Hand-over after a visit to a tackle outfitter that supplies tuna and billfish charter boats.

They want a big-game trolling rod for 50 lb line and expect to sell about 300 a year. It is a premium product: reliability comes before price.

**Loads.** The line breaks at 222 N, and the drag is set to 74 N. At the drag setting no metal may pass two thirds of its yield strength. At line break nothing may stay bent. Guides also get knocked sideways against the boat with about 100 N and must not stay bent.

**Line.** Nylon, or braid as thin as 0.35 mm. It must not jam in a guide or jump out when slack. A fish can take line at 10 m/s for several seconds.

**Size.** 1.8 to 2.25 m along the rod in use, but the boats' lockers take nothing over 1.7 m. Crews make it ready by hand on a rolling deck, with the guides in line with the reel and no loose pieces to drop. At most 2.1 kg without the reel.

**Reel.** It sits on top. Feet are 70 to 85 mm long and 14 to 20 mm wide, with toes 2 mm thick, curved for a round 35 mm seat. Reels weigh up to 2 kg, centred about 80 mm above the rod's axis.

**Rod holders.** Bores of 41 to 50 mm, with a 9.5 mm cross pin up to 230 mm below the mouth. The holders stand steeply, so the rod should lie 25 to 35 degrees flatter than its holder. It must not roll over under the reel.

**Handling.** Two gloved hands need at least 270 mm of grip ahead of the reel.

**Environment.** Salt spray and strong sun, with a fresh-water rinse after each trip. Crews do their own servicing with hand tools.

The designer's answer:

**What the pull does to a two-metre lever**

The tip roller ends up about 1.43 m ahead of the joint. If the rod stayed straight, the 74 N drag would put 74 × 1.43 = 106 N·m there. That is an upper bound, because a bending rod shortens its own lever. At the tip, a 60-degree turn of the line loads the roller with the full line pull.

**Where to split it, and where to bend it**

A one-piece rod of 1.8 m or more will not go into a 1.7 m locker. A joint halfway would give the shortest pieces, but it puts a stiff metal sleeve in the part that should bend. I split the rod just ahead of the reel instead. The tip section is 1,509 mm long and the butt 578 mm along its centre line. With 68 mm overlapping, the rod measures 2,019 mm.

A straight butt would lie at the holder's own angle. The butt is therefore a 6061 tube bent 30 degrees, with the reel and guides on the outside of the bend. It is 40 mm across, so it enters a 41 mm holder. Its 160 mm bend radius is four diameters. The straight leg and gimbal together are 265 mm long, enough to reach a pin 230 mm down.

**A joint that carries bending, twist and pull separately**

A 26.9 mm plug enters a 27 mm socket by 68 mm, or 2.5 diameters, and carries the bending. Its hollow section has a modulus of 1,234 mm³, so 106 N·m gives 86 MPa against two thirds of yield at 160. At line break it stays under its 240 MPa yield once the lever is below 1.33 m, and the blank is then bent far over.

A 5 mm pin across the socket enters a 5.2 mm slot in the plug and takes the twist. A captive nut on an M35 × 1.5 thread takes the pull. An O-ring inside its flange seals the neck and resists loosening, though spray can still enter along the barrel's keyway. The barrel is weakest under the thread at the socket's floor: 111 N·m on about 1,950 mm³ is 57 MPa.

**Holding reel feet of different lengths**

The 35 mm barrel suits the reel feet. One hood is bonded against the handle; an identical one slides and is driven by a nut, with a second nut to lock it. Keys in the barrel's groove keep both hoods in line. The pocket roofs slope at 25 degrees, so they wedge the foot down yet release when the nuts are undone.

**Rollers rather than rings**

With an assumed friction of 0.2, a fixed ring at the tip adds 23% to the pull over a 60-degree turn. At 74 N and 10 m/s that is about 170 W of heat in one ring. A roller on a bush with friction of 0.1 would still make about 40 W.

There are seven rollers: two in the first guide, one in each of four more, and one at the tip. The first guide has two because the line, coming down from the reel, presses up there while the rod is straight and down once it bends. The rollers are 316 stainless with a titanium nitride coat. Each turns on two sealed stainless ball bearings, 5 × 9 × 3 mm, pressed into its ends, where the groove's flanks leave room for them. An oil-soaked bronze bush could be washed and greased, but at a 60-degree turn the tip's would carry 74/(5 × 10) = 1.5 MPa and reach its limit of 1.8 MPa·m/s at 2.2 m/s of line, against the 10 asked for. The bearings are wear parts.

The rims sit inside the frame's cheeks with a 0.125 mm gap, or 0.17 mm with all play taken up. That is half the thinnest braid. A bridge just ahead of each single roller's axis holds slack line in the guide; in the first guide the upper roller does so. Acetal caps carry the fixed shafts and keep stainless steel off the aluminium frames. A low boss on each cap can touch only the bearing's inner ring, which stands still.

**Frames tied to something that bends**

Each guide frame has two feet bound to a blank that curves under them. A stiff frame would fight the blank and lift its wraps, so the legs are slim and the feet taper to 0.6 mm toes. I estimate a peak of 189 MPa in the lowest frames at the drag setting and 331 MPa in the double frame at line break. That rules out 6061, which yields at 240.

The five guide frames are 7075. For salt they are milled from T7351 plate rather than T6; it yields at 390 MPa. The tip frame has a single tube on the blank's end and can be 6061.

**Making 300 a year**

The E-glass blank is bought, since its mandrel and oven belong to a specialist. Frames are milled from plate, which asks for one side outline, cutter-sized inside radii and a 10 mm line channel. Barrel, ferrule, nuts, hoods and gimbal are turned, then milled where they need slots, flutes or pockets. Surfaces that slide or screw on aluminium are hard anodised.

The handle is bent first and its taper turned afterwards, which needs a thick tube with a 28 mm bore. The foam grips are moulded; the ASA cones and band are turned. Bearings, pins, keys, screws, the O-ring and thread are standard purchases.

**Order of assembly**

1. Bond the ferrule to the blank, then slide its nut on from the tip with the O-ring fitted.
2. Bond on the rear cone, rear grip, band, front grip and front cone, which trap the nut.
3. Wind the underwraps, set the frames in line and bind their feet. Bond the tip frame and wind the wrap behind it.
4. Press the bearings into the rollers. Fit the greased rollers and shafts from the side, then caps and screws.
5. Press the pin into the barrel. Bond barrel and gimbal into the handle, each with a dowel.
6. Bond the keys into the hoods. Fit the fixed hood, the sliding hood and both nuts.

**Checked against the customer's list**

The model still has the O-ring inside the ferrule nut's flange, no stop ahead of the seat nuts, and a pin and slot that fit either way round; the changes that this list requires to them before release are not yet made.

- **Drag setting:** nominal bending in ferrule, barrel and handle is at most 86 MPa, against 160. The tip tube stays below 74 × 50 / 38 = 97 MPa, even if the blank inside it took no share. Local peaks at the thread's roots and the plug's shoulder are to be tested, and so is the frames' estimated 189 against 260.
- **Line break:** barrel and handle reach about 170 MPa, and the tip tube 128 where the blank ends, against 240. Frames, the tip's glued socket, ferrule, blank and the tip roller's bearings, which take 111 N each, need a load test.
- **Side knock:** estimated at 171 MPa in the double frame; to be tested, tip included.
- **10 m/s runs:** met by the bearings' speed and load. On its 9 mm groove the tip roller makes 10/(π × 0.009) = 354 turns a second, or about 21,000 a minute, and the bearings are ordered for 25,000. At a 60-degree turn each carries 74/2 = 37 N, about a tenth of the dynamic rating usual for this size. Heat and grease loss in such runs are to be tested.
- **Jamming and slack line:** the worst gap is 0.17 mm, too small for the braid. Slack line stays in the guides, but the single frames are open above their rollers, so its return to the groove is to be tested.
- **Length and locker:** met, 2,019 mm within 1,800 to 2,250, and 1,509 against 1,700.
- **Mass:** met, 1.87 kg against 2.1, with 290 g of it for the bought blank.
- **Joining:** done by hand, with the ferrule nut captive, but two points stay open. The seat nuts come off if they are unscrewed past the barrel's mouth while the sections are apart; they need a removable stop ahead of them. The slot also fits half a turn wrong, and the guides then visibly hang underneath; the pin and slot must be changed to engage on one side only.
- **Reel feet:** sizes met. Feet of 70 to 85 mm need the hoods 58 to 73 mm apart, and they can stand 52 to 81 apart; the pockets are 22 mm wide for feet up to 20. Each toe enters only about 6 mm, so the hold on a 2 kg reel at line break is to be tested.
- **Holder, angle and roll:** met with the pin 230 mm down. The leg is 40 mm across for bores from 41, the bend is 30 degrees, and 10 mm gimbal slots hold the pin against the reel's 1.6 N·m. Play in a 50 mm bore tilts the rod by at most atan(15/230) = 3.7 degrees, within the 5 allowed; for shallower pins the tilt has to be worked out from the buyer's holders.
- **Grip:** met, 143 + 17 + 142 = 302 mm against 270.
- **Servicing:** met for the rollers; two 2 mm hex keys, one on each side, open each roller, and a worn one is changed complete with its bearings. Missed for the ferrule nut's O-ring, which the bonded grip shuts in. Before release the ring must move to where crews can reach it with the sections apart, without weakening the plug, and the nut's hold must then be tested. Its seat has still to be worked out: the socket's mouth has only 2 mm of flat rim, and a ring deeper in would trap the air ahead of the plug.
- **Salt and sun:** to be tested. 7075 pits sooner than 6061 where its coat is scratched, and stainless pins sit in aluminium, so rinsing matters. The bearings' steel rusts sooner than 316 once salt gets past their seals. The test must also show that the greased plug still comes free after spray has dried in the joint.
- **Price:** not costed. The milled frames need several set-ups each.

The ferrule nut overlaps its thread by 11 mm, but the barrel's 1 mm chamfer leaves about 10 mm fully engaged.

design.py (build123d, millimetres) builds the pieces and their assembly, and ends with product, the parts list, where each made piece names the folder of its shop programs. Its other words: bodies: what moves as one, the first standing still; joins: how the copies of a body hold; joints: a tree, each at 0 in the pose drawn; after: joints that move first; holds_by: the pair that keeps a setting, or hand, or load; loose: taken away before the rest moves; stops: copies that meet at the end of a range; order: each copy with the way it comes from, and how far; show: about six seconds of the product at work; stands: false if it is held, hung or bolted down; comes_out: pulls right out; in_place: wound, tied or threaded where it sits; yearly: how many are made in a year; spec: the ratings, loads, sizes and flows of such a product; turn: leaves its place by turning.

FILE: design.py
"""Big-game trolling rod, 50 lb class: a tip section with roller guides and a detachable bent butt.

Pieces lie along X, which points to the tip; Z points to the side of the guides and the reel.
Outlines are lists of corners, (x, y) or (x, y, radius)."""
from math import atan, cos, degrees, hypot, radians, tan

from build123d import *


GLUE = 0.3  # play on the diameter of an epoxied seat
THREAD_D, PITCH = 35, 1.5  # M35 x 1.5: each nut takes seven turns or more
NUT_THREAD_OVER, BARREL_THREAD_UNDER = 0.1, 0.05  # cut so, as room for the anodising

# Ferrule; places along the tip section are measured from its end
SOCKET_D, PLUG_D, PLUG_L, PLUG_NOSE_R = 27, 26.9, 68, 4  # the play leaves room for the anodising and for grease
SHOULDER_D, SHOULDER_L, SHOULDER_R = 33, 5, 1  # the nut's flange bears on it, metal on metal
NECK_D, FERRULE_L, NECK_CHAMFER = 29, 93, 0.8
SLOT_W, SLOT_L = 5.2, 8  # drops over the locating pin
NUT_D, NUT_CHAMFER, FERRULE_NUT_AT, FERRULE_NUT_L, DOME_L, DOME_D = 45, 1.2, 57, 25, 9, 35
NUT_HOLE_D, FLANGE_CHAMFER, NUT_RELIEF_D, NUT_THREAD_L = 29.4, 0.3, 35.4, 12
FLUTES, FLUTE_D, FLUTE_DEPTH = 24, 6, 0.6
SEAL_CORD, SEAL_SQUEEZE = 1.5, 0.2
SEAL_GROOVE_AT, SEAL_GROOVE_W, SEAL_GROOVE_D = 19, 2, NECK_D + 2 * SEAL_CORD * (1 - SEAL_SQUEEZE)  # in the nut's flange
NECK_AT = PLUG_L + SHOULDER_L
NUT_BORE_L = NECK_AT - FERRULE_NUT_AT
NUT_EDGE = [(0, NUT_D / 2 - NUT_CHAMFER), (NUT_CHAMFER, NUT_D / 2)]
FERRULE_NUT = [*NUT_EDGE, (FERRULE_NUT_L - DOME_L, NUT_D / 2, 8), (FERRULE_NUT_L, DOME_D / 2)]

# Blank: parallel inside the ferrule, then one even taper
BLANK_AT, BLANK_END, BLANK_D, BLANK_TIP_D = 12, 1476, 20.5, 5.2
BLANK_BORE, BLANK_TIP_BORE = 13, 1.5
BLANK_SEAT_D = 20.75
TAPER = (BLANK_D - BLANK_TIP_D) / (BLANK_END - FERRULE_L) / 2

# Foregrip: outlines as (length, radius, rounding). All five lengths slide down the blank's taper onto wet epoxy
REAR_CONE = [(0, 15.5), (11, 20.3, 40), (31, 21)]
REAR_GRIP = [(0, 21), (12, 18.3, 60), (77, 16.4, 900), (143, 16.8)]
BAND = [(0, 17), (2, 19, 3), (15, 19, 3), (17, 17)]
FRONT_GRIP = [(0, 18), (85, 22, 500), (142, 20.5)]
FRONT_CONE = [(0, 21), (19, 20.5, 35), (39, 10.3, 12), (44, 9.8)]
REAR_GRIP_AT = FERRULE_L + REAR_CONE[-1][0]
BAND_AT = REAR_GRIP_AT + REAR_GRIP[-1][0]
FRONT_GRIP_AT = BAND_AT + BAND[-1][0]
FRONT_CONE_AT = FRONT_GRIP_AT + FRONT_GRIP[-1][0]
PADS, PAD_AT, PAD_PITCH, PAD_STAGGER = 4, 27, 32.5, 3  # raised pads on the front grip
PAD_L, PAD_W, PAD_R, PAD_H = 27, 24, 4, 0.8

# Roller sets: a roller with a sealed ball bearing in each end, on a fixed shaft, which lies in two caps; they are packed with marine grease
FRAME_W, CHANNEL_W = 15, 10
SMALL_BORE, LARGE_BORE = 13, 16
ROLLER_W, RIM_W, END_PLAY = 11, 0.8, 0.4  # the roller stays free when the screws draw the caps in
RIM_PLAY = 0.25  # with all plays taken up, the gap at the rim is half as wide as 50 lb braid
GROOVE_R, SMALL_ROOT_D, LARGE_ROOT_D = 2.5, 9, 11
BEARING_BORE, BEARING_D, BEARING_L = 5, 9, 3
BEARING_SEAT_D, ROLLER_BORE = 8.99, 7  # a light press; between the bearings the roller clears their inner rings
SHAFT_D, TAP_DRILL, TAP_L = 4.96, 2.5, 7
COUNTERBORE_D, COUNTERBORE_L = 3.6, 1  # in both ends of the shaft, for the fillet and the thread's run-out under an ISO 7380-2 head
CAP_LIP, CAP_R, RECESS_D = 1, 1.4, 7.5
CAP_H, CAP_PLAY, CAP_HOLE_D, RECESS_DEPTH = 1.8, 0.04, 4.97, 0.8
SHAFT_SUNK = 0.15  # below each recess: the screws clamp the caps, and meet the shaft only if overtightened
SCREW_D, SCREW_PITCH, SCREW_L, SCREW_KEY = 3, 0.5, 6, 2  # ISO 7380-2 M3 x 6
SCREW_HEAD_D, SCREW_HEAD_H, SCREW_FLANGE_D, SCREW_FLANGE_H = 5.2, 1.65, 6.9, 0.7
LEAD_IN = 0.2
SCREW_SEAT = FRAME_W / 2 + CAP_H - RECESS_DEPTH
SHAFT_L = 2 * (SCREW_SEAT - SHAFT_SUNK)
CAP_BOSS_D, CAP_BOSS_H = 6, 0.2  # so that a cap can touch only the bearing's inner ring, which stands still
CAP_SPIGOT_L = (FRAME_W - ROLLER_W - END_PLAY) / 2 - CAP_BOSS_H

# Guide frames: the origin lies on the sole, under the (first) roller. side: the outline beside the rod;
# front: half the outline along it; channel: the centres of the line's slot; bridge: the blunt rear edge of its roof;
# feet: where each wrap starts (the foot is foot_h high there), and the toe. Slim legs and round heels share the blank's bend
SOLE, TOE_H = -0.5, 0.6  # feet under the wraps: their underside, before it is hollowed, and the height of their toes
HOOP_X, LEG_T = 16, 1.5
HEEL_R, HEEL_UNDER_R = 4.5, 6  # above and below: the legs sweep into the feet, clear of the underwrap
PAST = 80  # beyond every toe


def single_guide(h, belly, heel, heel_h, rear_toe, front_toe, foot_w, sole_r, waist):
    """Sizes of a single-roller frame whose roller stands h above the sole."""
    front, ankle = HOOP_X + LEG_T, HOOP_X - 1  # the front leg leans back to its heel
    return dict(
        rollers=[(0, h)], bore=SMALL_BORE, channel=(h - 2, h + 7), bridge=7, sole_r=sole_r, foot_w=foot_w, foot_h=heel_h - 0.2,
        feet=[(heel - 5, rear_toe), (front + 5, front_toe)],
        side=[(rear_toe, SOLE), (rear_toe, TOE_H), (heel, heel_h, HEEL_R), (-11, h - 7, 6), (-8, h + 7, 18),
              (15.3, h + 16.8, 4), (front, h + 1, 30), (ankle, heel_h, HEEL_R), (front_toe, TOE_H), (front_toe, SOLE),
              (ankle - 2, SOLE, HEEL_UNDER_R), (HOOP_X, h + 1, 27), (14, h + 14.5, 2.3), (8, h + 12.1, 2.1), (9.5, h + 1, 9.5),
              (9.5, belly[1], 8), (*belly, 2.1), (heel + 1, SOLE, HEEL_UNDER_R)],
        front=[(foot_w / 2, SOLE - 1), (foot_w / 2, 4.2, 3.2), (FRAME_W / 2, *waist), (FRAME_W / 2, h + 15.5, 6), (0, h + 15.5)])


def double_guide(low, high, ahead, heel, heel_h, front, rear_toe, front_toe, foot_w, sole_r, top):
    """Sizes of the double-roller frame: the line runs over the low roller and under the high one."""
    ankle = front - 2
    return dict(
        rollers=[(0, low), (ahead, high)], bore=LARGE_BORE, channel=(low - 1, high - 2), bridge=2, sole_r=sole_r, foot_w=foot_w, foot_h=heel_h - 0.2,
        feet=[(heel - 5, rear_toe), (front + 4, front_toe)],
        side=[(rear_toe, SOLE), (rear_toe, TOE_H), (heel, heel_h, 5.5), (-15, 18, 20), (-7, 44, 35), (29.5, 59.5, 12),
              (front, low, 40), (ankle, heel_h, HEEL_R), (front_toe, TOE_H), (front_toe, SOLE), (ankle - 1.7, SOLE, HEEL_UNDER_R),
              (front - LEG_T, 27, 20), (32, high - 8, 2.1), (12.5, high - 12, 2.5), (12.5, low - 13, 12), (-5, low - 13, 12),
              (-12.2, 19.5, 2.1), (heel + 0.5, SOLE, HEEL_UNDER_R)],
        front=[(foot_w / 2, SOLE - 1), (foot_w / 2, 4.5, 4), (FRAME_W / 2, 18, 10), (FRAME_W / 2, top, 4), (0, top)])


DOUBLE = double_guide(low=28, high=42, ahead=19.5, heel=-24, heel_h=1.8, front=36, rear_toe=-57, front_toe=66, foot_w=11, sole_r=10, top=55.5)
TALL = single_guide(h=22.5, belly=(-11.3, 12.5), heel=-19, heel_h=2.4, rear_toe=-46, front_toe=46, foot_w=8, sole_r=8, waist=(8, 4))
LOW = single_guide(h=16.5, belly=(-10.3, 7.3), heel=-15, heel_h=2, rear_toe=-41, front_toe=44, foot_w=7, sole_r=5, waist=(7.2, 3))
GUIDES = [(DOUBLE, 634), (TALL, 895), (TALL, 1073), (LOW, 1228), (LOW, 1374)]

# Tip frame: the origin lies on the blank's axis, under the roller
TIP_AT, TUBE_D, TUBE_END, TUBE_ROOT = 1498, 8, -50, -14
TUBE_BORE = 5.6  # tip-top size 14
TIP = dict(
    rollers=[(0, 8)], bore=SMALL_BORE, channel=(10, 13.5), bridge=4,
    side=[(TUBE_ROOT, -4.5), (TUBE_ROOT, 8, 4), (-5.5, 17.5, 16), (12.5, 22.5, 5), (7.3, -1.2, 9)],
    front=[(0, -5), (FRAME_W / 2, -5, 5), (FRAME_W / 2, 21.8, 5.5), (0, 21.8)])

# Thread wraps: the turns and their epoxy are drawn as one sleeve
UNDERWRAP_T, WRAP_T, WRAP_RUNOUT, UNDERWRAP_OVER, TIP_WRAP_L = 0.9, 0.4, 4, 9, 9

# Butt: the origin lies in the barrel's mouth, and depths are measured from there
BARREL_L, THREAD_L = 186, 78
SOCKET_L, SOCKET_FLOOR_R = PLUG_L + 1, 3  # behind the socket the barrel is solid, to past the thread's end
BARREL_BORE, BARREL_BORE_L = 18, 135  # drilled from the spigot's end, for lightness
LOCATING_PIN_D, LOCATING_PIN_L, LOCATING_HOLE_D = 5, 32, 4.98  # ISO 2338; it lines the guides up with the reel, and lies below the thread's roots
LOCATING_PIN_DEPTH = PLUG_L - SLOT_L / 2
KEY_W, KEY_L, KEY_CHAMFER = 3, 16, 0.2  # DIN 6885 A 3 x 3 x 16: one bonded in each hood, opposite its pocket
KEYWAY_W, KEYWAY_DEPTH, HOOD_KEYWAY_DEPTH, KEY_GLUE = 3.1, 1.8, 1.4, 0.05  # the barrel's keyway runs its whole length
DOWEL_D, DOWEL_L, DOWEL_HOLE_D, DOWEL_SUNK, DOWEL_AT = 4, 8, 4.1, 0.2, 20  # ISO 2338; one through the handle into each spigot
DOWEL_HOLE_L, DRILL_POINT = DOWEL_SUNK + DOWEL_L, 118
HANDLE_SEAT_D, HANDLE_SEAT_L = 31, 48
SPIGOT_D, SPIGOT_L = HANDLE_SEAT_D - GLUE, HANDLE_SEAT_L - 1
SOCKET = [(0, SOCKET_D / 2 + SHOULDER_R), (-SHOULDER_R, SOCKET_D / 2), (-SOCKET_L, SOCKET_D / 2, SOCKET_FLOOR_R)]
SEAT_NUT_L, LOCK_NUT_DEPTH, SLIDING_HOOD_DEPTH = 13, 21, 138
SEAT_NUT = NUT_EDGE + [(SEAT_NUT_L - x, r) for x, r in NUT_EDGE[::-1]]
HOOD_L, HOOD_D, HOOD_TAIL_D, HOOD_BORE = 29, 48, 41, THREAD_D + 0.2
HOOD = [(-HOOD_L, HOOD_TAIL_D / 2, 1), (-4, HOOD_D / 2, 10), (0, HOOD_D / 2, 1)]
HOOD_KEYWAY_R = HOOD_BORE / 2 + HOOD_KEYWAY_DEPTH
POCKET_W, POCKET_L, POCKET_H, POCKET_R = 22, 15, 5, 3.2
POCKET_SLOPE = 25  # too steep to stay wedged when the nuts are undone
POCKET_ARCH_R, POCKET_RISE = 19, 6  # the roof bears on the toe's two edges, and centres it
POCKET_CROWN = hypot(POCKET_ARCH_R, POCKET_ARCH_R * POCKET_RISE / (POCKET_W / 2)) - POCKET_ARCH_R
POCKET = [(POCKET_W / 2, -POCKET_W), (POCKET_W / 2, POCKET_CROWN - POCKET_RISE, POCKET_R), (0, POCKET_CROWN, POCKET_ARCH_R),
          (-POCKET_W / 2, POCKET_CROWN - POCKET_RISE, POCKET_R), (-POCKET_W / 2, -POCKET_W)]
POCKET_ROOF = Pos(Z=HOOD_BORE / 2 + POCKET_H) * Rot(Y=-POCKET_SLOPE)
HANDLE_D, HANDLE_END_D, HANDLE_TAPER_L, HANDLE_EDGE_R = 40, 33, 177, 2
HANDLE_TOP_L, BEND, BEND_R, HANDLE_LEG_L = 43, 30, 160, 225
HANDLE_BORE = 28  # thick enough to turn, after bending, the taper that a factory swages before it
GIMBAL_L, GIMBAL_END_D, GIMBAL_GROOVE_AT, GIMBAL_GROOVE = 40, 30, 28, 0.6
GIMBAL_SPIGOT_D, GIMBAL_SPIGOT_L = HANDLE_BORE - GLUE, 50
GIMBAL = [(0, GIMBAL_END_D / 2, 2), (GIMBAL_GROOVE_AT - 1, HANDLE_END_D / 2), (GIMBAL_L - 0.5, HANDLE_END_D / 2), (GIMBAL_L, HANDLE_END_D / 2 - 0.5)]
GIMBAL_SLOT_W, GIMBAL_SLOT_L = 10, 15  # for the 3/8 inch pin of a swivelling rod holder or chair
HANDLE_END = Pos(-HANDLE_TOP_L, 0, -BEND_R) * Rot(Y=-BEND) * Pos(-HANDLE_LEG_L, 0, BEND_R)
TOP_DOWEL = Pos(-DOWEL_AT, -HANDLE_D / 2) * Rot(X=90)  # each from its end of the handle, square to the bend
END_DOWEL = Pos(DOWEL_AT, -(HANDLE_END_D + (HANDLE_D - HANDLE_END_D) * DOWEL_AT / HANDLE_TAPER_L) / 2) * Rot(X=90)

ROD_HEIGHT, ROD_DIP, ROD_ROLL = 26.3, 0.5, 11
BUTT_AT, BUTT_ANGLE, BUTT_DIP = (-158.4, 899, 27.4), 12.5, -1.2


def outline(corners, plane=Plane.XY):
    """A face through the corners, each rounded to its own radius."""
    with BuildSketch() as sketch:
        with BuildLine():
            Polyline([c[:2] for c in corners], close=True)
        make_face()
        for x, y, radius in (c for c in corners if len(c) == 3):
            fillet(sketch.vertices().sort_by_distance((x, y, 0))[0], radius)
    return plane * sketch.face()


def blank_r(x):
    return BLANK_D / 2 - TAPER * (x - FERRULE_L)


def make_blank():
    with BuildPart() as blank:
        length = BLANK_END - BLANK_AT
        revolve(outline([(0, BLANK_BORE / 2), (0, BLANK_D / 2), (FERRULE_L - BLANK_AT, BLANK_D / 2),
                         (length, BLANK_TIP_D / 2), (length, BLANK_TIP_BORE / 2)]), Axis.X)
    return blank.part


def make_ferrule():
    plug, shoulder, neck, seat = PLUG_D / 2, SHOULDER_D / 2, NECK_D / 2, BLANK_SEAT_D / 2
    with BuildPart() as ferrule:
        revolve(outline([(0, 0), (0, plug, PLUG_NOSE_R), (PLUG_L, plug, SHOULDER_R), (PLUG_L, shoulder), (NECK_AT, shoulder), (NECK_AT, neck),
                         (FERRULE_L - 2 * NECK_CHAMFER, neck), (FERRULE_L, neck - NECK_CHAMFER), (FERRULE_L, seat + NECK_CHAMFER),
                         (FERRULE_L - 2 * NECK_CHAMFER, seat), (BLANK_AT, seat), (BLANK_AT, 0)]), Axis.X)
        Box(2 * SLOT_L, SOCKET_D, SLOT_W, mode=Mode.SUBTRACT)
    return ferrule.part


def make_ferrule_seal():
    with BuildPart() as seal:
        Torus((NECK_D + SEAL_CORD) / 2, SEAL_CORD / 2)
    return seal.part


def fluted(corners, length):
    """A nut of that section with grip flutes all round."""
    with BuildPart() as nut:
        revolve(outline(corners), Axis.X)
        with BuildSketch(Plane.YZ):
            with PolarLocations((NUT_D + FLUTE_D) / 2 - FLUTE_DEPTH, FLUTES):
                Circle(FLUTE_D / 2)
        extrude(amount=length, mode=Mode.SUBTRACT)
    return nut.part


def make_ferrule_nut():
    bore, relief, hole, groove = THREAD_D / 2, NUT_RELIEF_D / 2, NUT_HOLE_D / 2, SEAL_GROOVE_D / 2
    groove_end = SEAL_GROOVE_AT + SEAL_GROOVE_W
    return fluted([(0, bore), *FERRULE_NUT, (FERRULE_NUT_L, hole), (groove_end, hole), (groove_end, groove), (SEAL_GROOVE_AT, groove),
                   (SEAL_GROOVE_AT, hole), (NUT_BORE_L + FLANGE_CHAMFER, hole), (NUT_BORE_L, hole + FLANGE_CHAMFER),
                   (NUT_BORE_L, relief), (NUT_THREAD_L, relief), (NUT_THREAD_L, bore)], FERRULE_NUT_L)


def make_seat_nut():
    return fluted([(0, THREAD_D / 2), *SEAT_NUT, (SEAT_NUT_L, THREAD_D / 2)], SEAT_NUT_L)


def sleeve_on_blank(corners, at, play=GLUE):
    """A round piece of that outline, bored to the blank's taper from the place at."""
    length = corners[-1][0]
    with BuildPart() as sleeve:
        revolve(outline([*corners, (length, blank_r(at + length) + play / 2), (0, blank_r(at) + play / 2)]), Axis.X)
    return sleeve.part


def make_rear_cone():
    return sleeve_on_blank(REAR_CONE, FERRULE_L)


def make_rear_grip():
    return sleeve_on_blank(REAR_GRIP, REAR_GRIP_AT)


def make_grip_band():
    return sleeve_on_blank(BAND, BAND_AT)


def make_front_grip():
    core = sleeve_on_blank(FRONT_GRIP, FRONT_GRIP_AT)
    proud = sleeve_on_blank([(x, r + PAD_H, *rest) for x, r, *rest in FRONT_GRIP], FRONT_GRIP_AT, play=4)
    with BuildPart() as grip:
        with BuildSketch(Plane.XZ):
            with Locations([(PAD_AT + i * PAD_PITCH, PAD_STAGGER * (-1) ** i) for i in range(PADS)]):
                RectangleRounded(PAD_L, PAD_W, PAD_R)
        extrude(amount=NUT_D, both=True)
        add(proud, mode=Mode.INTERSECT)
        add(core)
    return grip.part


def make_front_cone():
    return sleeve_on_blank(FRONT_CONE, FRONT_CONE_AT)


def frame_body(g):
    """The side outline, trimmed to the front outline, with the rollers' bores and the line's channel."""
    half = [c for c in g["front"] if c[0]]
    with BuildPart() as frame:
        extrude(outline(g["side"], Plane.XZ), FRAME_W, both=True)
        extrude(outline(half + [(-y, *rest) for y, *rest in half[::-1]], Plane.YZ), PAST, both=True, mode=Mode.INTERSECT)
        with BuildSketch(Plane.XZ):
            with Locations(g["rollers"]):
                Circle(g["bore"] / 2)
        extrude(amount=FRAME_W, both=True, mode=Mode.SUBTRACT)
        low, high = g["channel"]
        with BuildSketch(Plane.YZ):
            SlotCenterPoint((0, (low + high) / 2), (0, high), CHANNEL_W)
        extrude(amount=PAST, both=True, mode=Mode.SUBTRACT)
        with BuildSketch(Plane.XY.offset(high)):  # open on top, as far as the bridge
            SlotCenterPoint((-PAST / 2, 0), (g["bridge"] - CHANNEL_W / 2, 0), CHANNEL_W)
        extrude(amount=PAST, mode=Mode.SUBTRACT)
    return frame.part


def guide_frame(g):
    body = frame_body(g)
    with BuildPart() as frame:
        add(body)
        with Locations((0, 0, -g["sole_r"])):  # hollow sole
            Cylinder(g["sole_r"], 2 * PAST, rotation=(0, 90, 0), mode=Mode.SUBTRACT)
    return frame.part


def make_double_frame():
    return guide_frame(DOUBLE)


def make_tall_frame():
    return guide_frame(TALL)


def make_low_frame():
    return guide_frame(LOW)


def make_tip_frame():
    head = frame_body(TIP)
    with BuildPart() as tip:
        add(head)
        with Locations((0, 0, TIP["channel"][0])):  # the line leaves downward, in front of the roller
            Box(20, CHANNEL_W, 20, align=(Align.MIN, Align.CENTER, Align.MAX), mode=Mode.SUBTRACT)
        with BuildSketch(Plane.YZ.offset(TUBE_END)):
            Circle(TUBE_D / 2)
        extrude(amount=TUBE_ROOT - TUBE_END)
        with BuildSketch(Plane.YZ.offset(TUBE_END)):
            Circle(TUBE_BORE / 2)
        extrude(amount=BLANK_END - TIP_AT - TUBE_END, mode=Mode.SUBTRACT)
    return tip.part


def roller_outline(bore, root_d):
    """From face to face: two rims, and between them a vee with a round bottom."""
    rim, flank = (bore - RIM_PLAY) / 2, ROLLER_W / 2 - RIM_W
    slope = 0
    for _ in range(20):  # the flanks touch the bottom's arc
        slope = atan((rim - root_d / 2 + GROOVE_R * (1 / cos(slope) - 1)) / flank)
    vee = root_d / 2 - GROOVE_R * (1 / cos(slope) - 1)
    return [(0, rim), (RIM_W, rim), (ROLLER_W / 2, vee, GROOVE_R), (ROLLER_W - RIM_W, rim), (ROLLER_W, rim)]


def roller(bore, root_d):
    seat, hole, inner = BEARING_SEAT_D / 2, ROLLER_BORE / 2, ROLLER_W - BEARING_L
    with BuildPart() as wheel:
        revolve(outline([(0, seat), *roller_outline(bore, root_d), (ROLLER_W, seat), (inner, seat), (inner, hole),
                         (BEARING_L, hole), (BEARING_L, seat)]), Axis.X)
    return wheel.part


def make_large_roller():
    return roller(LARGE_BORE, LARGE_ROOT_D)


def make_small_roller():
    return roller(SMALL_BORE, SMALL_ROOT_D)


def bush(d, bore, length):
    with BuildPart() as part:
        with BuildSketch(Plane.YZ):
            Circle(d / 2)
            Circle(bore / 2, mode=Mode.SUBTRACT)
        extrude(amount=length)
        chamfer(part.edges().filter_by(GeomType.CIRCLE).group_by(SortBy.RADIUS)[-1], LEAD_IN)
    return part.part


def make_bearing():
    return bush(BEARING_D, BEARING_BORE, BEARING_L)

def make_shaft():
    body, r = bush(SHAFT_D, TAP_DRILL, SHAFT_L), COUNTERBORE_D / 2
    mouth = [(0, 0), (0, r), (COUNTERBORE_L, r), (COUNTERBORE_L + r / tan(radians(DRILL_POINT / 2)), 0)]
    with BuildPart() as shaft:
        add(body)
        with Locations((0, 0, 0), (SHAFT_L, 0, 0)):  # M3 at both ends
            Cylinder(SCREW_D / 2, 2 * TAP_L, rotation=(0, 90, 0), mode=Mode.SUBTRACT)
        for counterbore in (mouth, [(SHAFT_L - x, y) for x, y in mouth]):
            revolve(outline(counterbore), Axis.X, mode=Mode.SUBTRACT)
    return shaft.part


def cap(bore):
    """The origin lies on the frame's cheek."""
    spigot, rim, seat = (bore - CAP_PLAY) / 2, bore / 2 + CAP_LIP, CAP_H - RECESS_DEPTH
    with BuildPart() as part:
        revolve(outline([(-CAP_SPIGOT_L - CAP_BOSS_H, CAP_HOLE_D / 2), (-CAP_SPIGOT_L - CAP_BOSS_H, CAP_BOSS_D / 2),
                         (-CAP_SPIGOT_L, CAP_BOSS_D / 2), (-CAP_SPIGOT_L, spigot), (0, spigot), (0, rim), (CAP_H, rim, CAP_R),
                         (CAP_H, RECESS_D / 2), (seat, RECESS_D / 2), (seat, CAP_HOLE_D / 2)]), Axis.X)
    return part.part

def make_large_cap():
    return cap(LARGE_BORE)


def make_small_cap():
    return cap(SMALL_BORE)


def make_screw():
    with BuildPart() as screw:
        with BuildSketch(Plane.XZ):
            with BuildLine():
                Polyline((1.3, SCREW_HEAD_H), (0, SCREW_HEAD_H), (0, -SCREW_L), (SCREW_D / 2, -SCREW_L), (SCREW_D / 2, 0),
                         (SCREW_FLANGE_D / 2, 0), (SCREW_FLANGE_D / 2, SCREW_FLANGE_H), (SCREW_HEAD_D / 2, SCREW_FLANGE_H))
                RadiusArc((1.3, SCREW_HEAD_H), (SCREW_HEAD_D / 2, SCREW_FLANGE_H), 3)
            make_face()
        revolve(axis=Axis.Z)
        with BuildSketch(Plane.XY.offset(SCREW_HEAD_H)):
            RegularPolygon(SCREW_KEY / 2, 6, major_radius=False)
        extrude(amount=-1.1, mode=Mode.SUBTRACT)
    return screw.part


def underwrap_span(i):
    """The first underwrap runs on to the front cone."""
    g, at = GUIDES[i]
    (_, rear_toe), (_, front_toe) = g["feet"]
    return at + rear_toe - UNDERWRAP_OVER if i else FRONT_CONE_AT + FRONT_CONE[-1][0], at + front_toe + UNDERWRAP_OVER


def wrap_on_blank(start, end):
    return sleeve_on_blank([(0, blank_r(start) + UNDERWRAP_T / 3), (1.5, blank_r(start + 1.5) + UNDERWRAP_T),
                            (end - start - 1.5, blank_r(end - 1.5) + UNDERWRAP_T), (end - start, blank_r(end) + UNDERWRAP_T / 3)], start, play=0)


def make_underwrap(i):
    return wrap_on_blank(*underwrap_span(i))


def make_tip_wrap():
    return wrap_on_blank(TIP_AT + TUBE_END - TIP_WRAP_L, TIP_AT + TUBE_END)


def on_underwrap(at):
    """A guide's place: its sole follows the taper."""
    return Pos(at, 0, blank_r(at) + UNDERWRAP_T) * Rot(Y=degrees(atan(TAPER)))


def make_foot_wrap(i, foot):
    """Thread drawn over the rear (0) or front (1) foot of guide i; the origin lies on the blank's axis, under the roller."""
    g, at = GUIDES[i]
    heel, toe = g["feet"][foot]
    end = toe + (WRAP_RUNOUT if foot else -WRAP_RUNOUT)
    side = outline([(x, 2 * SOLE if z == SOLE else z, *r) for x, z, *r in g["side"]], Plane.XZ)
    room = Pos(-at) * on_underwrap(at) * extrude(side, g["foot_w"] / 2 + 0.05, both=True)
    with BuildPart() as wrap:
        for x, high, wide in ((heel, g["foot_h"], g["foot_w"] / 2), (toe, TOE_H, g["foot_w"] / 2), (end, 0, 0)):
            r = blank_r(at + x) + UNDERWRAP_T
            rise = (wide ** 2 + (r + high) ** 2 - r ** 2) / (4 * r + 2 * high)  # a circle round the blank and the foot's corners
            with BuildSketch(Plane.YZ.offset(x)):
                with Locations((0, rise)):
                    Circle(r + rise + WRAP_T)
        loft(ruled=True)
        under = [(x, blank_r(at + x) + UNDERWRAP_T) for x in (-PAST, PAST)]
        revolve(outline([(-PAST, 0), *under, (PAST, 0)]), Axis.X, mode=Mode.SUBTRACT)
        add(room, mode=Mode.SUBTRACT)
    return wrap.part


def dowel_hole():
    """The drill's shape, from the handle's skin inward."""
    r = DOWEL_HOLE_D / 2
    point = DOWEL_HOLE_L + r / tan(radians(DRILL_POINT / 2))
    with BuildPart() as hole:
        revolve(outline([(0, 1), (r, 1), (r, -DOWEL_HOLE_L), (0, -point)], Plane.XZ), Axis.Z)
    return hole.part


def make_barrel():
    r, spigot, bore, end = THREAD_D / 2, SPIGOT_D / 2, BARREL_BORE / 2, -BARREL_L - SPIGOT_L
    with BuildPart() as barrel:
        revolve(outline([(0, r - 1), (-1, r), (-BARREL_L, r), (-BARREL_L, spigot), (end + 1, spigot), (end, spigot - 1), (end, bore),
                         (end + BARREL_BORE_L, bore), (end + BARREL_BORE_L, 0), (-SOCKET_L, 0), *SOCKET[::-1]]), Axis.X)
        with Locations((0, 0, KEYWAY_DEPTH - r)):
            Box(2 * BARREL_L, KEYWAY_W, r, align=(Align.CENTER, Align.CENTER, Align.MAX), mode=Mode.SUBTRACT)
        with Locations(Plane.XZ * Pos(-LOCATING_PIN_DEPTH)):
            Hole(LOCATING_HOLE_D / 2)
        add(Pos(-BARREL_L) * TOP_DOWEL * dowel_hole(), mode=Mode.SUBTRACT)
    return barrel.part


def pin(d, length):
    with BuildPart() as part:
        Cylinder(d / 2, length, align=(Align.CENTER, Align.CENTER, Align.MIN))
        chamfer(part.edges().filter_by(GeomType.CIRCLE), d / 10)
    return part.part


def make_locating_pin():
    return pin(LOCATING_PIN_D, LOCATING_PIN_L)


def make_dowel():
    return pin(DOWEL_D, DOWEL_L)


def make_hood_key():
    with BuildPart() as key:
        with BuildSketch():
            SlotOverall(KEY_L, KEY_W)
        extrude(amount=KEY_W)
        chamfer(key.edges().filter_by(Plane.XY), KEY_CHAMFER)
    return key.part


def make_hood():
    """The mouth lies at x = 0 and faces +X; the pocket's arched roof slopes, and wedges the reel foot."""
    with BuildPart() as hood:
        revolve(outline([(-HOOD_L, HOOD_BORE / 2), *HOOD, (0, HOOD_BORE / 2)]), Axis.X)
        extrude(POCKET_ROOF * outline(POCKET, Plane.YZ), POCKET_L, both=True, mode=Mode.SUBTRACT)
        Box(HOOD_L, KEY_W + KEY_GLUE, HOOD_KEYWAY_R, align=(Align.MAX, Align.CENTER, Align.MAX), mode=Mode.SUBTRACT)
    return hood.part


def make_handle():
    with BuildPart() as handle:
        with BuildLine(Plane.XZ):
            Line((0, 0), (-HANDLE_TOP_L, 0))
            JernArc((-HANDLE_TOP_L, 0), (-1, 0), BEND_R, BEND)
        with BuildSketch(Plane.YZ):
            Circle(HANDLE_D / 2)
            Circle(HANDLE_BORE / 2, mode=Mode.SUBTRACT)
        sweep()
        leg = outline([(0, HANDLE_BORE / 2), (0, HANDLE_END_D / 2), (HANDLE_TAPER_L, HANDLE_D / 2),
                       (HANDLE_LEG_L, HANDLE_D / 2), (HANDLE_LEG_L, HANDLE_BORE / 2)])
        revolve(HANDLE_END * leg, Axis.X.located(HANDLE_END))
        with BuildSketch(Plane.YZ):
            Circle(HANDLE_SEAT_D / 2)
        extrude(amount=-HANDLE_SEAT_L, mode=Mode.SUBTRACT)
        fillet(handle.faces().sort_by(Axis.X)[-1].outer_wire().edges(), HANDLE_EDGE_R)
        add([place * dowel_hole() for place in (TOP_DOWEL, HANDLE_END * END_DOWEL)], mode=Mode.SUBTRACT)
    return handle.part


def make_gimbal():
    """The slotted end lies at x = 0."""
    spigot, end = GIMBAL_SPIGOT_D / 2, GIMBAL_L + GIMBAL_SPIGOT_L
    with BuildPart() as gimbal:
        revolve(outline([(0, 0), *GIMBAL, (GIMBAL_L, spigot), (end - 1, spigot), (end, spigot - 1), (end, 0)]), Axis.X)
        with Locations((GIMBAL_GROOVE_AT, 0, 0)):
            Torus(HANDLE_END_D / 2 + 1 - GIMBAL_GROOVE, 1, rotation=(0, 90, 0), mode=Mode.SUBTRACT)
        for plane in (Plane.XY, Plane.XZ):
            with BuildSketch(plane):
                SlotOverall(2 * GIMBAL_SLOT_L, GIMBAL_SLOT_W)
            extrude(amount=HANDLE_D, both=True, mode=Mode.SUBTRACT)
        add(Pos(GIMBAL_L) * END_DOWEL * dowel_hole(), mode=Mode.SUBTRACT)
    return gimbal.part


ROD = Pos(Z=ROD_HEIGHT) * Rot(Z=90) * Rot(Y=ROD_DIP) * Rot(X=-90 - ROD_ROLL)
BUTT = Pos(BUTT_AT) * Rot(Z=90 + BUTT_ANGLE) * Rot(Y=BUTT_DIP) * Rot(X=90)
SEAT = BUTT * Pos(-BARREL_L)
HOODS = [SEAT * Pos(HOOD_L), BUTT * Pos(-SLIDING_HOOD_DEPTH) * Rot(Z=180)]
DOWELS = [SEAT * TOP_DOWEL, SEAT * HANDLE_END * END_DOWEL]
FRAMES = [ROD * on_underwrap(at) for _, at in GUIDES] + [ROD * Pos(TIP_AT)]
AXLES = [frame * Pos(x, 0, z) * Rot(Z=-90) for frame, g in zip(FRAMES, [g for g, _ in GUIDES] + [TIP]) for x, z in g["rollers"]]
SIDES = [axle * Rot(Z=turn) for axle in AXLES for turn in (0, 180)]

if __name__ == "__main__":
    tall, low, hood, seat_nut = make_tall_frame(), make_low_frame(), make_hood(), make_seat_nut()
    large_roller, small_roller, large_cap, small_cap = make_large_roller(), make_small_roller(), make_large_cap(), make_small_cap()
    bearing, shaft, screw, key, dowel = make_bearing(), make_shaft(), make_screw(), make_hood_key(), make_dowel()
    assembly = Compound(children=[
        ROD * Pos(BLANK_AT) * make_blank(),  # Blank-1
        ROD * make_ferrule(),  # Ferrule-1
        ROD * Pos(FERRULE_NUT_AT + SEAL_GROOVE_AT + SEAL_GROOVE_W / 2) * Rot(Y=90) * make_ferrule_seal(),  # Ferrule seal-1
        ROD * Pos(FERRULE_NUT_AT) * make_ferrule_nut(),  # Ferrule nut-1
        ROD * Pos(FERRULE_L) * make_rear_cone(),  # Rear cone-1
        ROD * Pos(REAR_GRIP_AT) * make_rear_grip(),  # Rear grip-1
        ROD * Pos(BAND_AT) * make_grip_band(),  # Grip band-1
        ROD * Pos(FRONT_GRIP_AT) * make_front_grip(),  # Front grip-1
        ROD * Pos(FRONT_CONE_AT) * make_front_cone(),  # Front cone-1
        FRAMES[0] * make_double_frame(),  # Double frame-1
        *[place * tall for place in FRAMES[1:3]],  # Tall frame
        *[place * low for place in FRAMES[3:5]],  # Low frame
        FRAMES[5] * make_tip_frame(),  # Tip frame-1
        *[axle * Pos(-ROLLER_W / 2) * large_roller for axle in AXLES[:2]],  # Large roller
        *[axle * Pos(-ROLLER_W / 2) * small_roller for axle in AXLES[2:]],  # Small roller
        *[side * Pos(ROLLER_W / 2 - BEARING_L) * bearing for side in SIDES],  # Bearing
        *[axle * Pos(-SHAFT_L / 2) * shaft for axle in AXLES],  # Shaft
        *[side * Pos(FRAME_W / 2) * large_cap for side in SIDES[:4]],  # Large cap
        *[side * Pos(FRAME_W / 2) * small_cap for side in SIDES[4:]],  # Small cap
        *[side * Pos(SCREW_SEAT) * Rot(Y=90) * screw for side in SIDES],  # Screw
        ROD * Pos(underwrap_span(0)[0]) * make_underwrap(0),  # Underwrap A-1
        ROD * Pos(underwrap_span(1)[0]) * make_underwrap(1),  # Underwrap B-1
        ROD * Pos(underwrap_span(2)[0]) * make_underwrap(2),  # Underwrap C-1
        ROD * Pos(underwrap_span(3)[0]) * make_underwrap(3),  # Underwrap D-1
        ROD * Pos(underwrap_span(4)[0]) * make_underwrap(4),  # Underwrap E-1
        ROD * Pos(GUIDES[0][1]) * make_foot_wrap(0, 0),  # Rear wrap A-1
        ROD * Pos(GUIDES[0][1]) * make_foot_wrap(0, 1),  # Front wrap A-1
        ROD * Pos(GUIDES[1][1]) * make_foot_wrap(1, 0),  # Rear wrap B-1
        ROD * Pos(GUIDES[1][1]) * make_foot_wrap(1, 1),  # Front wrap B-1
        ROD * Pos(GUIDES[2][1]) * make_foot_wrap(2, 0),  # Rear wrap C-1
        ROD * Pos(GUIDES[2][1]) * make_foot_wrap(2, 1),  # Front wrap C-1
        ROD * Pos(GUIDES[3][1]) * make_foot_wrap(3, 0),  # Rear wrap D-1
        ROD * Pos(GUIDES[3][1]) * make_foot_wrap(3, 1),  # Front wrap D-1
        ROD * Pos(GUIDES[4][1]) * make_foot_wrap(4, 0),  # Rear wrap E-1
        ROD * Pos(GUIDES[4][1]) * make_foot_wrap(4, 1),  # Front wrap E-1
        ROD * Pos(TIP_AT + TUBE_END - TIP_WRAP_L) * make_tip_wrap(),  # Tip wrap-1
        BUTT * make_barrel(),  # Barrel-1
        BUTT * Pos(-LOCATING_PIN_DEPTH, LOCATING_PIN_L / 2) * Rot(X=90) * make_locating_pin(),  # Locating pin-1
        SEAT * make_handle(),  # Handle-1
        SEAT * HANDLE_END * Pos(-GIMBAL_L) * make_gimbal(),  # Gimbal-1
        *[place * Pos(Z=-DOWEL_HOLE_L) * dowel for place in DOWELS],  # Dowel
        *[place * hood for place in HOODS],  # Hood
        *[place * Pos(-HOOD_L / 2, 0, KEY_GLUE - HOOD_KEYWAY_R) * key for place in HOODS],  # Hood key
        BUTT * Pos(-LOCK_NUT_DEPTH - 2 * SEAT_NUT_L) * seat_nut,  # Seat nut-1
        BUTT * Pos(-LOCK_NUT_DEPTH - SEAT_NUT_L) * seat_nut,  # Seat nut-2
    ])


def way(place, x=1, z=0):
    """A direction of that place, in the product's frame."""
    return tuple((place * Pos(x, 0, z)).position - place.position)


def swing_and_slide(move, along):
    """Splits a move into a swing (point, axis, angle) and a slide along the given way."""
    turn = move.wrapped.Transformation().GetRotation()
    axis, angle = Vector(turn.X(), turn.Y(), turn.Z()).normalized(), turn.GetRotationAngle()
    slide = move.position.dot(axis) / Vector(along).dot(axis)
    rest = move.position - Vector(along) * slide
    return (rest + axis.cross(rest) / tan(angle / 2)) / 2, axis, degrees(angle), slide


def made(name, material, finish, **more):
    return {name: {"folder": name.lower().replace(" ", "_"), "material": material, "finish": finish, **more}}


def m35(male, start, end):
    return [{"male": male, "d": THREAD_D, "pitch": PITCH, "from": [start, 0, 0], "to": [end, 0, 0]}]


ALLOY, STAINLESS, ANODISED, ORANGE = "aluminium 6061-T6", "stainless steel 316", "#0c0c14 anodised", "#ff5a1e plastic"
GUIDE_ALLOY = "aluminium 7075-T7351"  # the guides flex with the blank; this temper suits salt spray, and the anodising is sealed
HARD_ANODISED = "#0c0c14 hard anodised"  # where aluminium slides or screws on aluminium
NITRIDE = "gold titanium nitride"  # a hard PVD coat, which a coating firm puts on the polished pieces
THREAD = "nylon rod-wrapping thread, epoxy coated"
FRAME_COPIES = ["Double frame-1", "Tall frame-1", "Tall frame-2", "Low frame-1", "Low frame-2"]
ROLLERS = [f"Large roller-{n}" for n in (1, 2)] + [f"Small roller-{n}" for n in range(1, 6)]
CAPS = [f"Large cap-{n}" for n in range(1, 5)] + [f"Small cap-{n}" for n in range(1, 11)]
GRIP = ["Rear cone-1", "Rear grip-1", "Grip band-1", "Front grip-1", "Front cone-1"]
UNDERWRAPS = [f"Underwrap {k}" for k in "ABCDE"]
FOOT_WRAPS = [(f"{end} wrap {k}", frame, f"Underwrap {k}-1") for k, frame in zip("ABCDE", FRAME_COPIES) for end in ("Rear", "Front")]
NUT_FREE = FERRULE_L - FERRULE_NUT_AT - FERRULE_NUT_L  # as far as it screws onto the barrel
NUT_ON = THREAD_L - PITCH - LOCK_NUT_DEPTH - 2 * SEAT_NUT_L
HOOD_BACK = SLIDING_HOOD_DEPTH - HOOD_L - LOCK_NUT_DEPTH - 2 * SEAT_NUT_L
HOOD_ON = BARREL_L - HOOD_L - SLIDING_HOOD_DEPTH
TURN = 360 / PITCH  # degrees of a nut for each millimetre
NUTS_OFF = -(LOCK_NUT_DEPTH + 2 * SEAT_NUT_L) * TURN
SWING_AT, SWING_AXIS, SWING, JOINED = swing_and_slide(ROD * Pos(PLUG_L) * BUTT.inverse(), way(ROD, -1))
CLEAR = JOINED + PLUG_L + 30
LINE_CLASS, WORKING_PULL, KNOCK = 222, 74, 100  # newtons

product = {
    "name": "Big-game roller rod with bent butt",
    "yearly": 300,
    "pieces": {
        "Blank": {"bought": "E-glass rod blank, 50 lb class", "material": "GFRP", "finish": "#0c0c10 plastic", "grams": 290},
        **made("Ferrule", ALLOY, HARD_ANODISED),
        "Ferrule seal": {"bought": f"ORING {NECK_D}x{SEAL_CORD}", "material": "rubber NBR"},
        **made("Ferrule nut", ALLOY, HARD_ANODISED, threads=m35(False, 0, NUT_THREAD_L)),
        **made("Barrel", ALLOY, HARD_ANODISED, threads=m35(True, 0, -THREAD_L)),
        "Locating pin": {"bought": f"ISO2338 {LOCATING_PIN_D}x{LOCATING_PIN_L}", "material": STAINLESS, "finish": "blackened steel"},
        "Dowel": {"bought": f"ISO2338 {DOWEL_D}x{DOWEL_L}", "material": STAINLESS, "finish": "blackened steel"},
        "Hood key": {"bought": f"parallel key DIN6885 A {KEY_W} x {KEY_W} x {KEY_L}, stainless A4", "material": STAINLESS, "finish": "stainless steel"},
        **made("Hood", ALLOY, HARD_ANODISED), **made("Seat nut", ALLOY, HARD_ANODISED, threads=m35(False, 0, SEAT_NUT_L)),
        **made("Handle", ALLOY, ANODISED), **made("Gimbal", ALLOY, ANODISED),
        **made("Rear cone", "ASA", ORANGE), **made("Front cone", "ASA", ORANGE), **made("Grip band", "ASA", "#08080a plastic"),
        **made("Rear grip", "foam", "black foam"), **made("Front grip", "foam", "black foam"),  # the foam is closed-cell EVA
        **made("Double frame", GUIDE_ALLOY, ANODISED), **made("Tall frame", GUIDE_ALLOY, ANODISED),
        **made("Low frame", GUIDE_ALLOY, ANODISED), **made("Tip frame", ALLOY, ANODISED),
        **made("Large roller", STAINLESS, NITRIDE), **made("Small roller", STAINLESS, NITRIDE), **made("Shaft", STAINLESS, "stainless steel"),
        "Bearing": {"bought": f"sealed stainless ball bearing {BEARING_BORE} x {BEARING_D} x {BEARING_L}, for 25 000 rpm", "material": "stainless steel 440C", "finish": "stainless steel"},
        **made("Large cap", "acetal (POM)", "black plastic"), **made("Small cap", "acetal (POM)", "black plastic"),
        "Screw": {"bought": "flanged button head screw ISO 7380-2 M3 x 6, with nylon locking patch", "material": STAINLESS, "finish": NITRIDE,
                  "threads": [{"male": True, "d": SCREW_D, "pitch": SCREW_PITCH, "from": [0, 0, 0], "to": [0, 0, -SCREW_L]}]},
        **{name: {"bought": THREAD, "material": "nylon thread", "finish": ORANGE} for name in [*UNDERWRAPS, "Tip wrap"]},
        **{name: {"bought": THREAD, "material": "nylon thread", "finish": "#0c0c10 plastic"} for name, _, _ in FOOT_WRAPS},
    },

    "bodies": {"rod": ["Blank-1"], "butt": ["Handle-1", "Barrel-1", "Locating pin-1", "Gimbal-1", "Dowel-1", "Dowel-2", "Hood-1", "Hood key-1"],
               "ferrule nut": ["Ferrule nut-1", "Ferrule seal-1"], "hood": ["Hood-2", "Hood key-2"], "seat nut": ["Seat nut-1"], "lock nut": ["Seat nut-2"],
               **{f"roller {n}": [copy, f"Bearing-{2 * n - 1}", f"Bearing-{2 * n}"] for n, copy in enumerate(ROLLERS, 1)}},
    "joins": [*[[copy, "Blank-1", "glue"] for copy in ["Ferrule-1", *GRIP, "Tip frame-1"]],
              # the thread holds the feet down; a coat of flexible epoxy seals it
              *[[f"{name}-1", "Blank-1", "tie"] for name in [*UNDERWRAPS, "Tip wrap"]],
              *[[f"{name}-1", held, "tie"] for name, *pair in FOOT_WRAPS for held in pair],
              *[[f"Bearing-{2 * n - k}", copy, "press"] for n, copy in enumerate(ROLLERS, 1) for k in (1, 0)],
              *[[f"{name}-{n}", held, "glue"] for n in (1, 2) for name, held in (("Hood key", f"Hood-{n}"), ("Dowel", "Handle-1"))],
              ["Locating pin-1", "Barrel-1", "press"], ["Hood-1", "Barrel-1", "glue"], ["Barrel-1", "Handle-1", "glue"], ["Gimbal-1", "Handle-1", "glue"]],

    "joints": [
        {"name": "butt", "type": "turn-slide", "on": "rod", "moves": "butt", "at": SWING_AT, "axis": way(ROD, -1), "about": SWING_AXIS,
         "range": {"slide": [0, CLEAR], "turn": sorted([0, SWING])}, "after": {"butt.slide": CLEAR}, "loose": True},
        *[{"name": f"roller {n}", "type": "hinge", "on": "rod", "moves": f"roller {n}", "at": axle.position, "axis": way(axle)} for n, axle in enumerate(AXLES, 1)],
        # free on the neck while the sections are apart; joined, it screws onto the barrel and clamps the shoulder
        {"name": "ferrule nut", "type": "turn-slide", "on": "rod", "moves": "ferrule nut", "at": (ROD * Pos(NECK_AT)).position, "axis": way(ROD),
         "range": [0, NUT_FREE], "holds_by": ["Ferrule seal-1", "Ferrule-1"]},
        # with a reel on, the nuts wedge it onto the foot; it goes back as far as they are undone, and comes off after them
        {"name": "hood", "type": "slide", "on": "butt", "moves": "hood", "at": (BUTT * Pos(-SLIDING_HOOD_DEPTH)).position, "axis": way(BUTT, -1), "range": [-HOOD_BACK, HOOD_ON]},
        {"name": "seat nut", "type": "screw", "on": "butt", "moves": "seat nut", "at": BUTT.position, "axis": way(BUTT, -1), "pitch": PITCH,
         "range": [NUTS_OFF, NUT_ON * TURN], "after": {"lock nut": NUTS_OFF}, "comes_out": True, "holds_by": ["Seat nut-1", "Seat nut-2"]},
        {"name": "lock nut", "type": "screw", "on": "butt", "moves": "lock nut", "at": BUTT.position, "axis": way(BUTT, -1), "pitch": PITCH,
         "range": [NUTS_OFF, NUT_ON * TURN], "after": {"seat nut": NUT_ON * TURN}, "comes_out": True, "holds_by": ["Seat nut-2", "Seat nut-1"]},
    ],
    "stops": [{"joint": "hood", "at": -HOOD_BACK, "between": ["Hood-2", "Seat nut-1"]},
              {"joint": "hood", "at": HOOD_ON, "between": ["Hood-2", "Hood-1"]},
              {"joint": "lock nut", "at": NUT_ON * TURN, "between": ["Seat nut-2", "Seat nut-1"]},
              {"joint": "ferrule nut.slide", "at": 0, "between": ["Ferrule nut-1", "Ferrule-1"]},
              {"joint": "ferrule nut.slide", "at": NUT_FREE, "between": ["Ferrule nut-1", "Rear cone-1"]}],
    "order": [
        {"put": ["Blank-1"]},
        {"put": ["Ferrule-1"], "from": way(ROD, -1), "travel": FERRULE_L},
        {"group": "ferrule nut", "steps": [{"put": ["Ferrule nut-1"]}, {"put": ["Ferrule seal-1"], "from": way(ROD), "travel": 10}]},
        *[{"put": [copy], "from": way(ROD), "travel": BLANK_END} for copy in ["@ferrule nut", *GRIP]],
        {"put": [f"{name}-1" for name in UNDERWRAPS], "in_place": "wound"},
        {"put": FRAME_COPIES, "from": way(ROD, 0, 1), "travel": 20},
        {"put": [f"{name}-1" for name, _, _ in FOOT_WRAPS], "in_place": "wound"},
        {"put": ["Tip frame-1"], "from": way(ROD), "travel": 40},
        {"put": ["Tip wrap-1"], "in_place": "wound"},
        *[step for n, (copy, axle) in enumerate(zip(ROLLERS, AXLES), 1) for step in (
            {"group": f"roller {n}", "steps": [{"put": [copy]}, {"put": [f"Bearing-{2 * n - 1}"], "from": way(axle), "travel": 15},
                                               {"put": [f"Bearing-{2 * n}"], "from": way(axle, -1), "travel": 15},
                                               {"put": [f"Shaft-{n}"], "from": way(axle), "travel": 15}]},
            {"put": [f"@roller {n}"], "from": way(axle), "travel": 20})],
        *[{"put": [copy], "from": way(side), "travel": 12} for n, side in enumerate(SIDES) for copy in (CAPS[n], f"Screw-{n + 1}")],
        *[{"group": f"hood {n}", "steps": [{"put": [f"Hood-{n}"]}, {"put": [f"Hood key-{n}"], "from": way(place), "travel": HOOD_L}]} for n, place in enumerate(HOODS, 1)],
        {"group": "butt", "steps": [
            {"put": ["Barrel-1"]},
            {"put": ["Locating pin-1"], "from": way(DOWELS[0], 0, 1), "travel": 40},
            {"put": ["Handle-1"], "from": way(BUTT, -1), "travel": 65},
            {"put": ["Gimbal-1"], "from": way(SEAT * HANDLE_END, -1), "travel": 60},
            {"put": ["Dowel-1", "Dowel-2"], "from": way(DOWELS[0], 0, 1), "travel": 15},
            *[{"put": [copy], "from": way(BUTT), "travel": 200} for copy in ("@hood 1", "@hood 2", "Seat nut-1", "Seat nut-2")]]},
        {"put": ["@butt"], "from": [0, 0, 1], "travel": 60},
    ],
    "show": [
        {"move": {"butt.slide": CLEAR, "hood": -HOOD_BACK}, "seconds": 0.9},
        {"move": {"butt.turn": SWING}, "seconds": 0.8},
        {"move": {"butt.slide": JOINED, "ferrule nut.slide": NUT_FREE}, "seconds": 0.7},
        {"move": {"ferrule nut.slide": 0, "ferrule nut.turn": -NUT_FREE * TURN}, "seconds": 0.9},
        {"move": {"hood": NUT_ON - HOOD_BACK, "seat nut": NUT_ON * TURN}, "seconds": 1.1},
        {"move": {"lock nut": NUT_ON * TURN}, "seconds": 0.8},
        {"move": {f"roller {n}": -1080 if n == 2 else 1080 for n in range(1, 8)}, "seconds": 1.2, "steady": True}],
    "spec": {"grams": 1870, "loads": [
        {"on": "Small roller-5", "newtons": WORKING_PULL, "way": way(ROD, 0, -1)},  # the reel's drag, a third of the line class
        {"on": "Small roller-5", "newtons": LINE_CLASS, "way": way(ROD, 0, -1)},  # the line breaks
        *[{"on": copy, "newtons": KNOCK, "way": way(AXLES[0])} for copy in FRAME_COPIES]]},  # a knock from the side
    "stands": False,  # held in the hand or in a rod holder
}
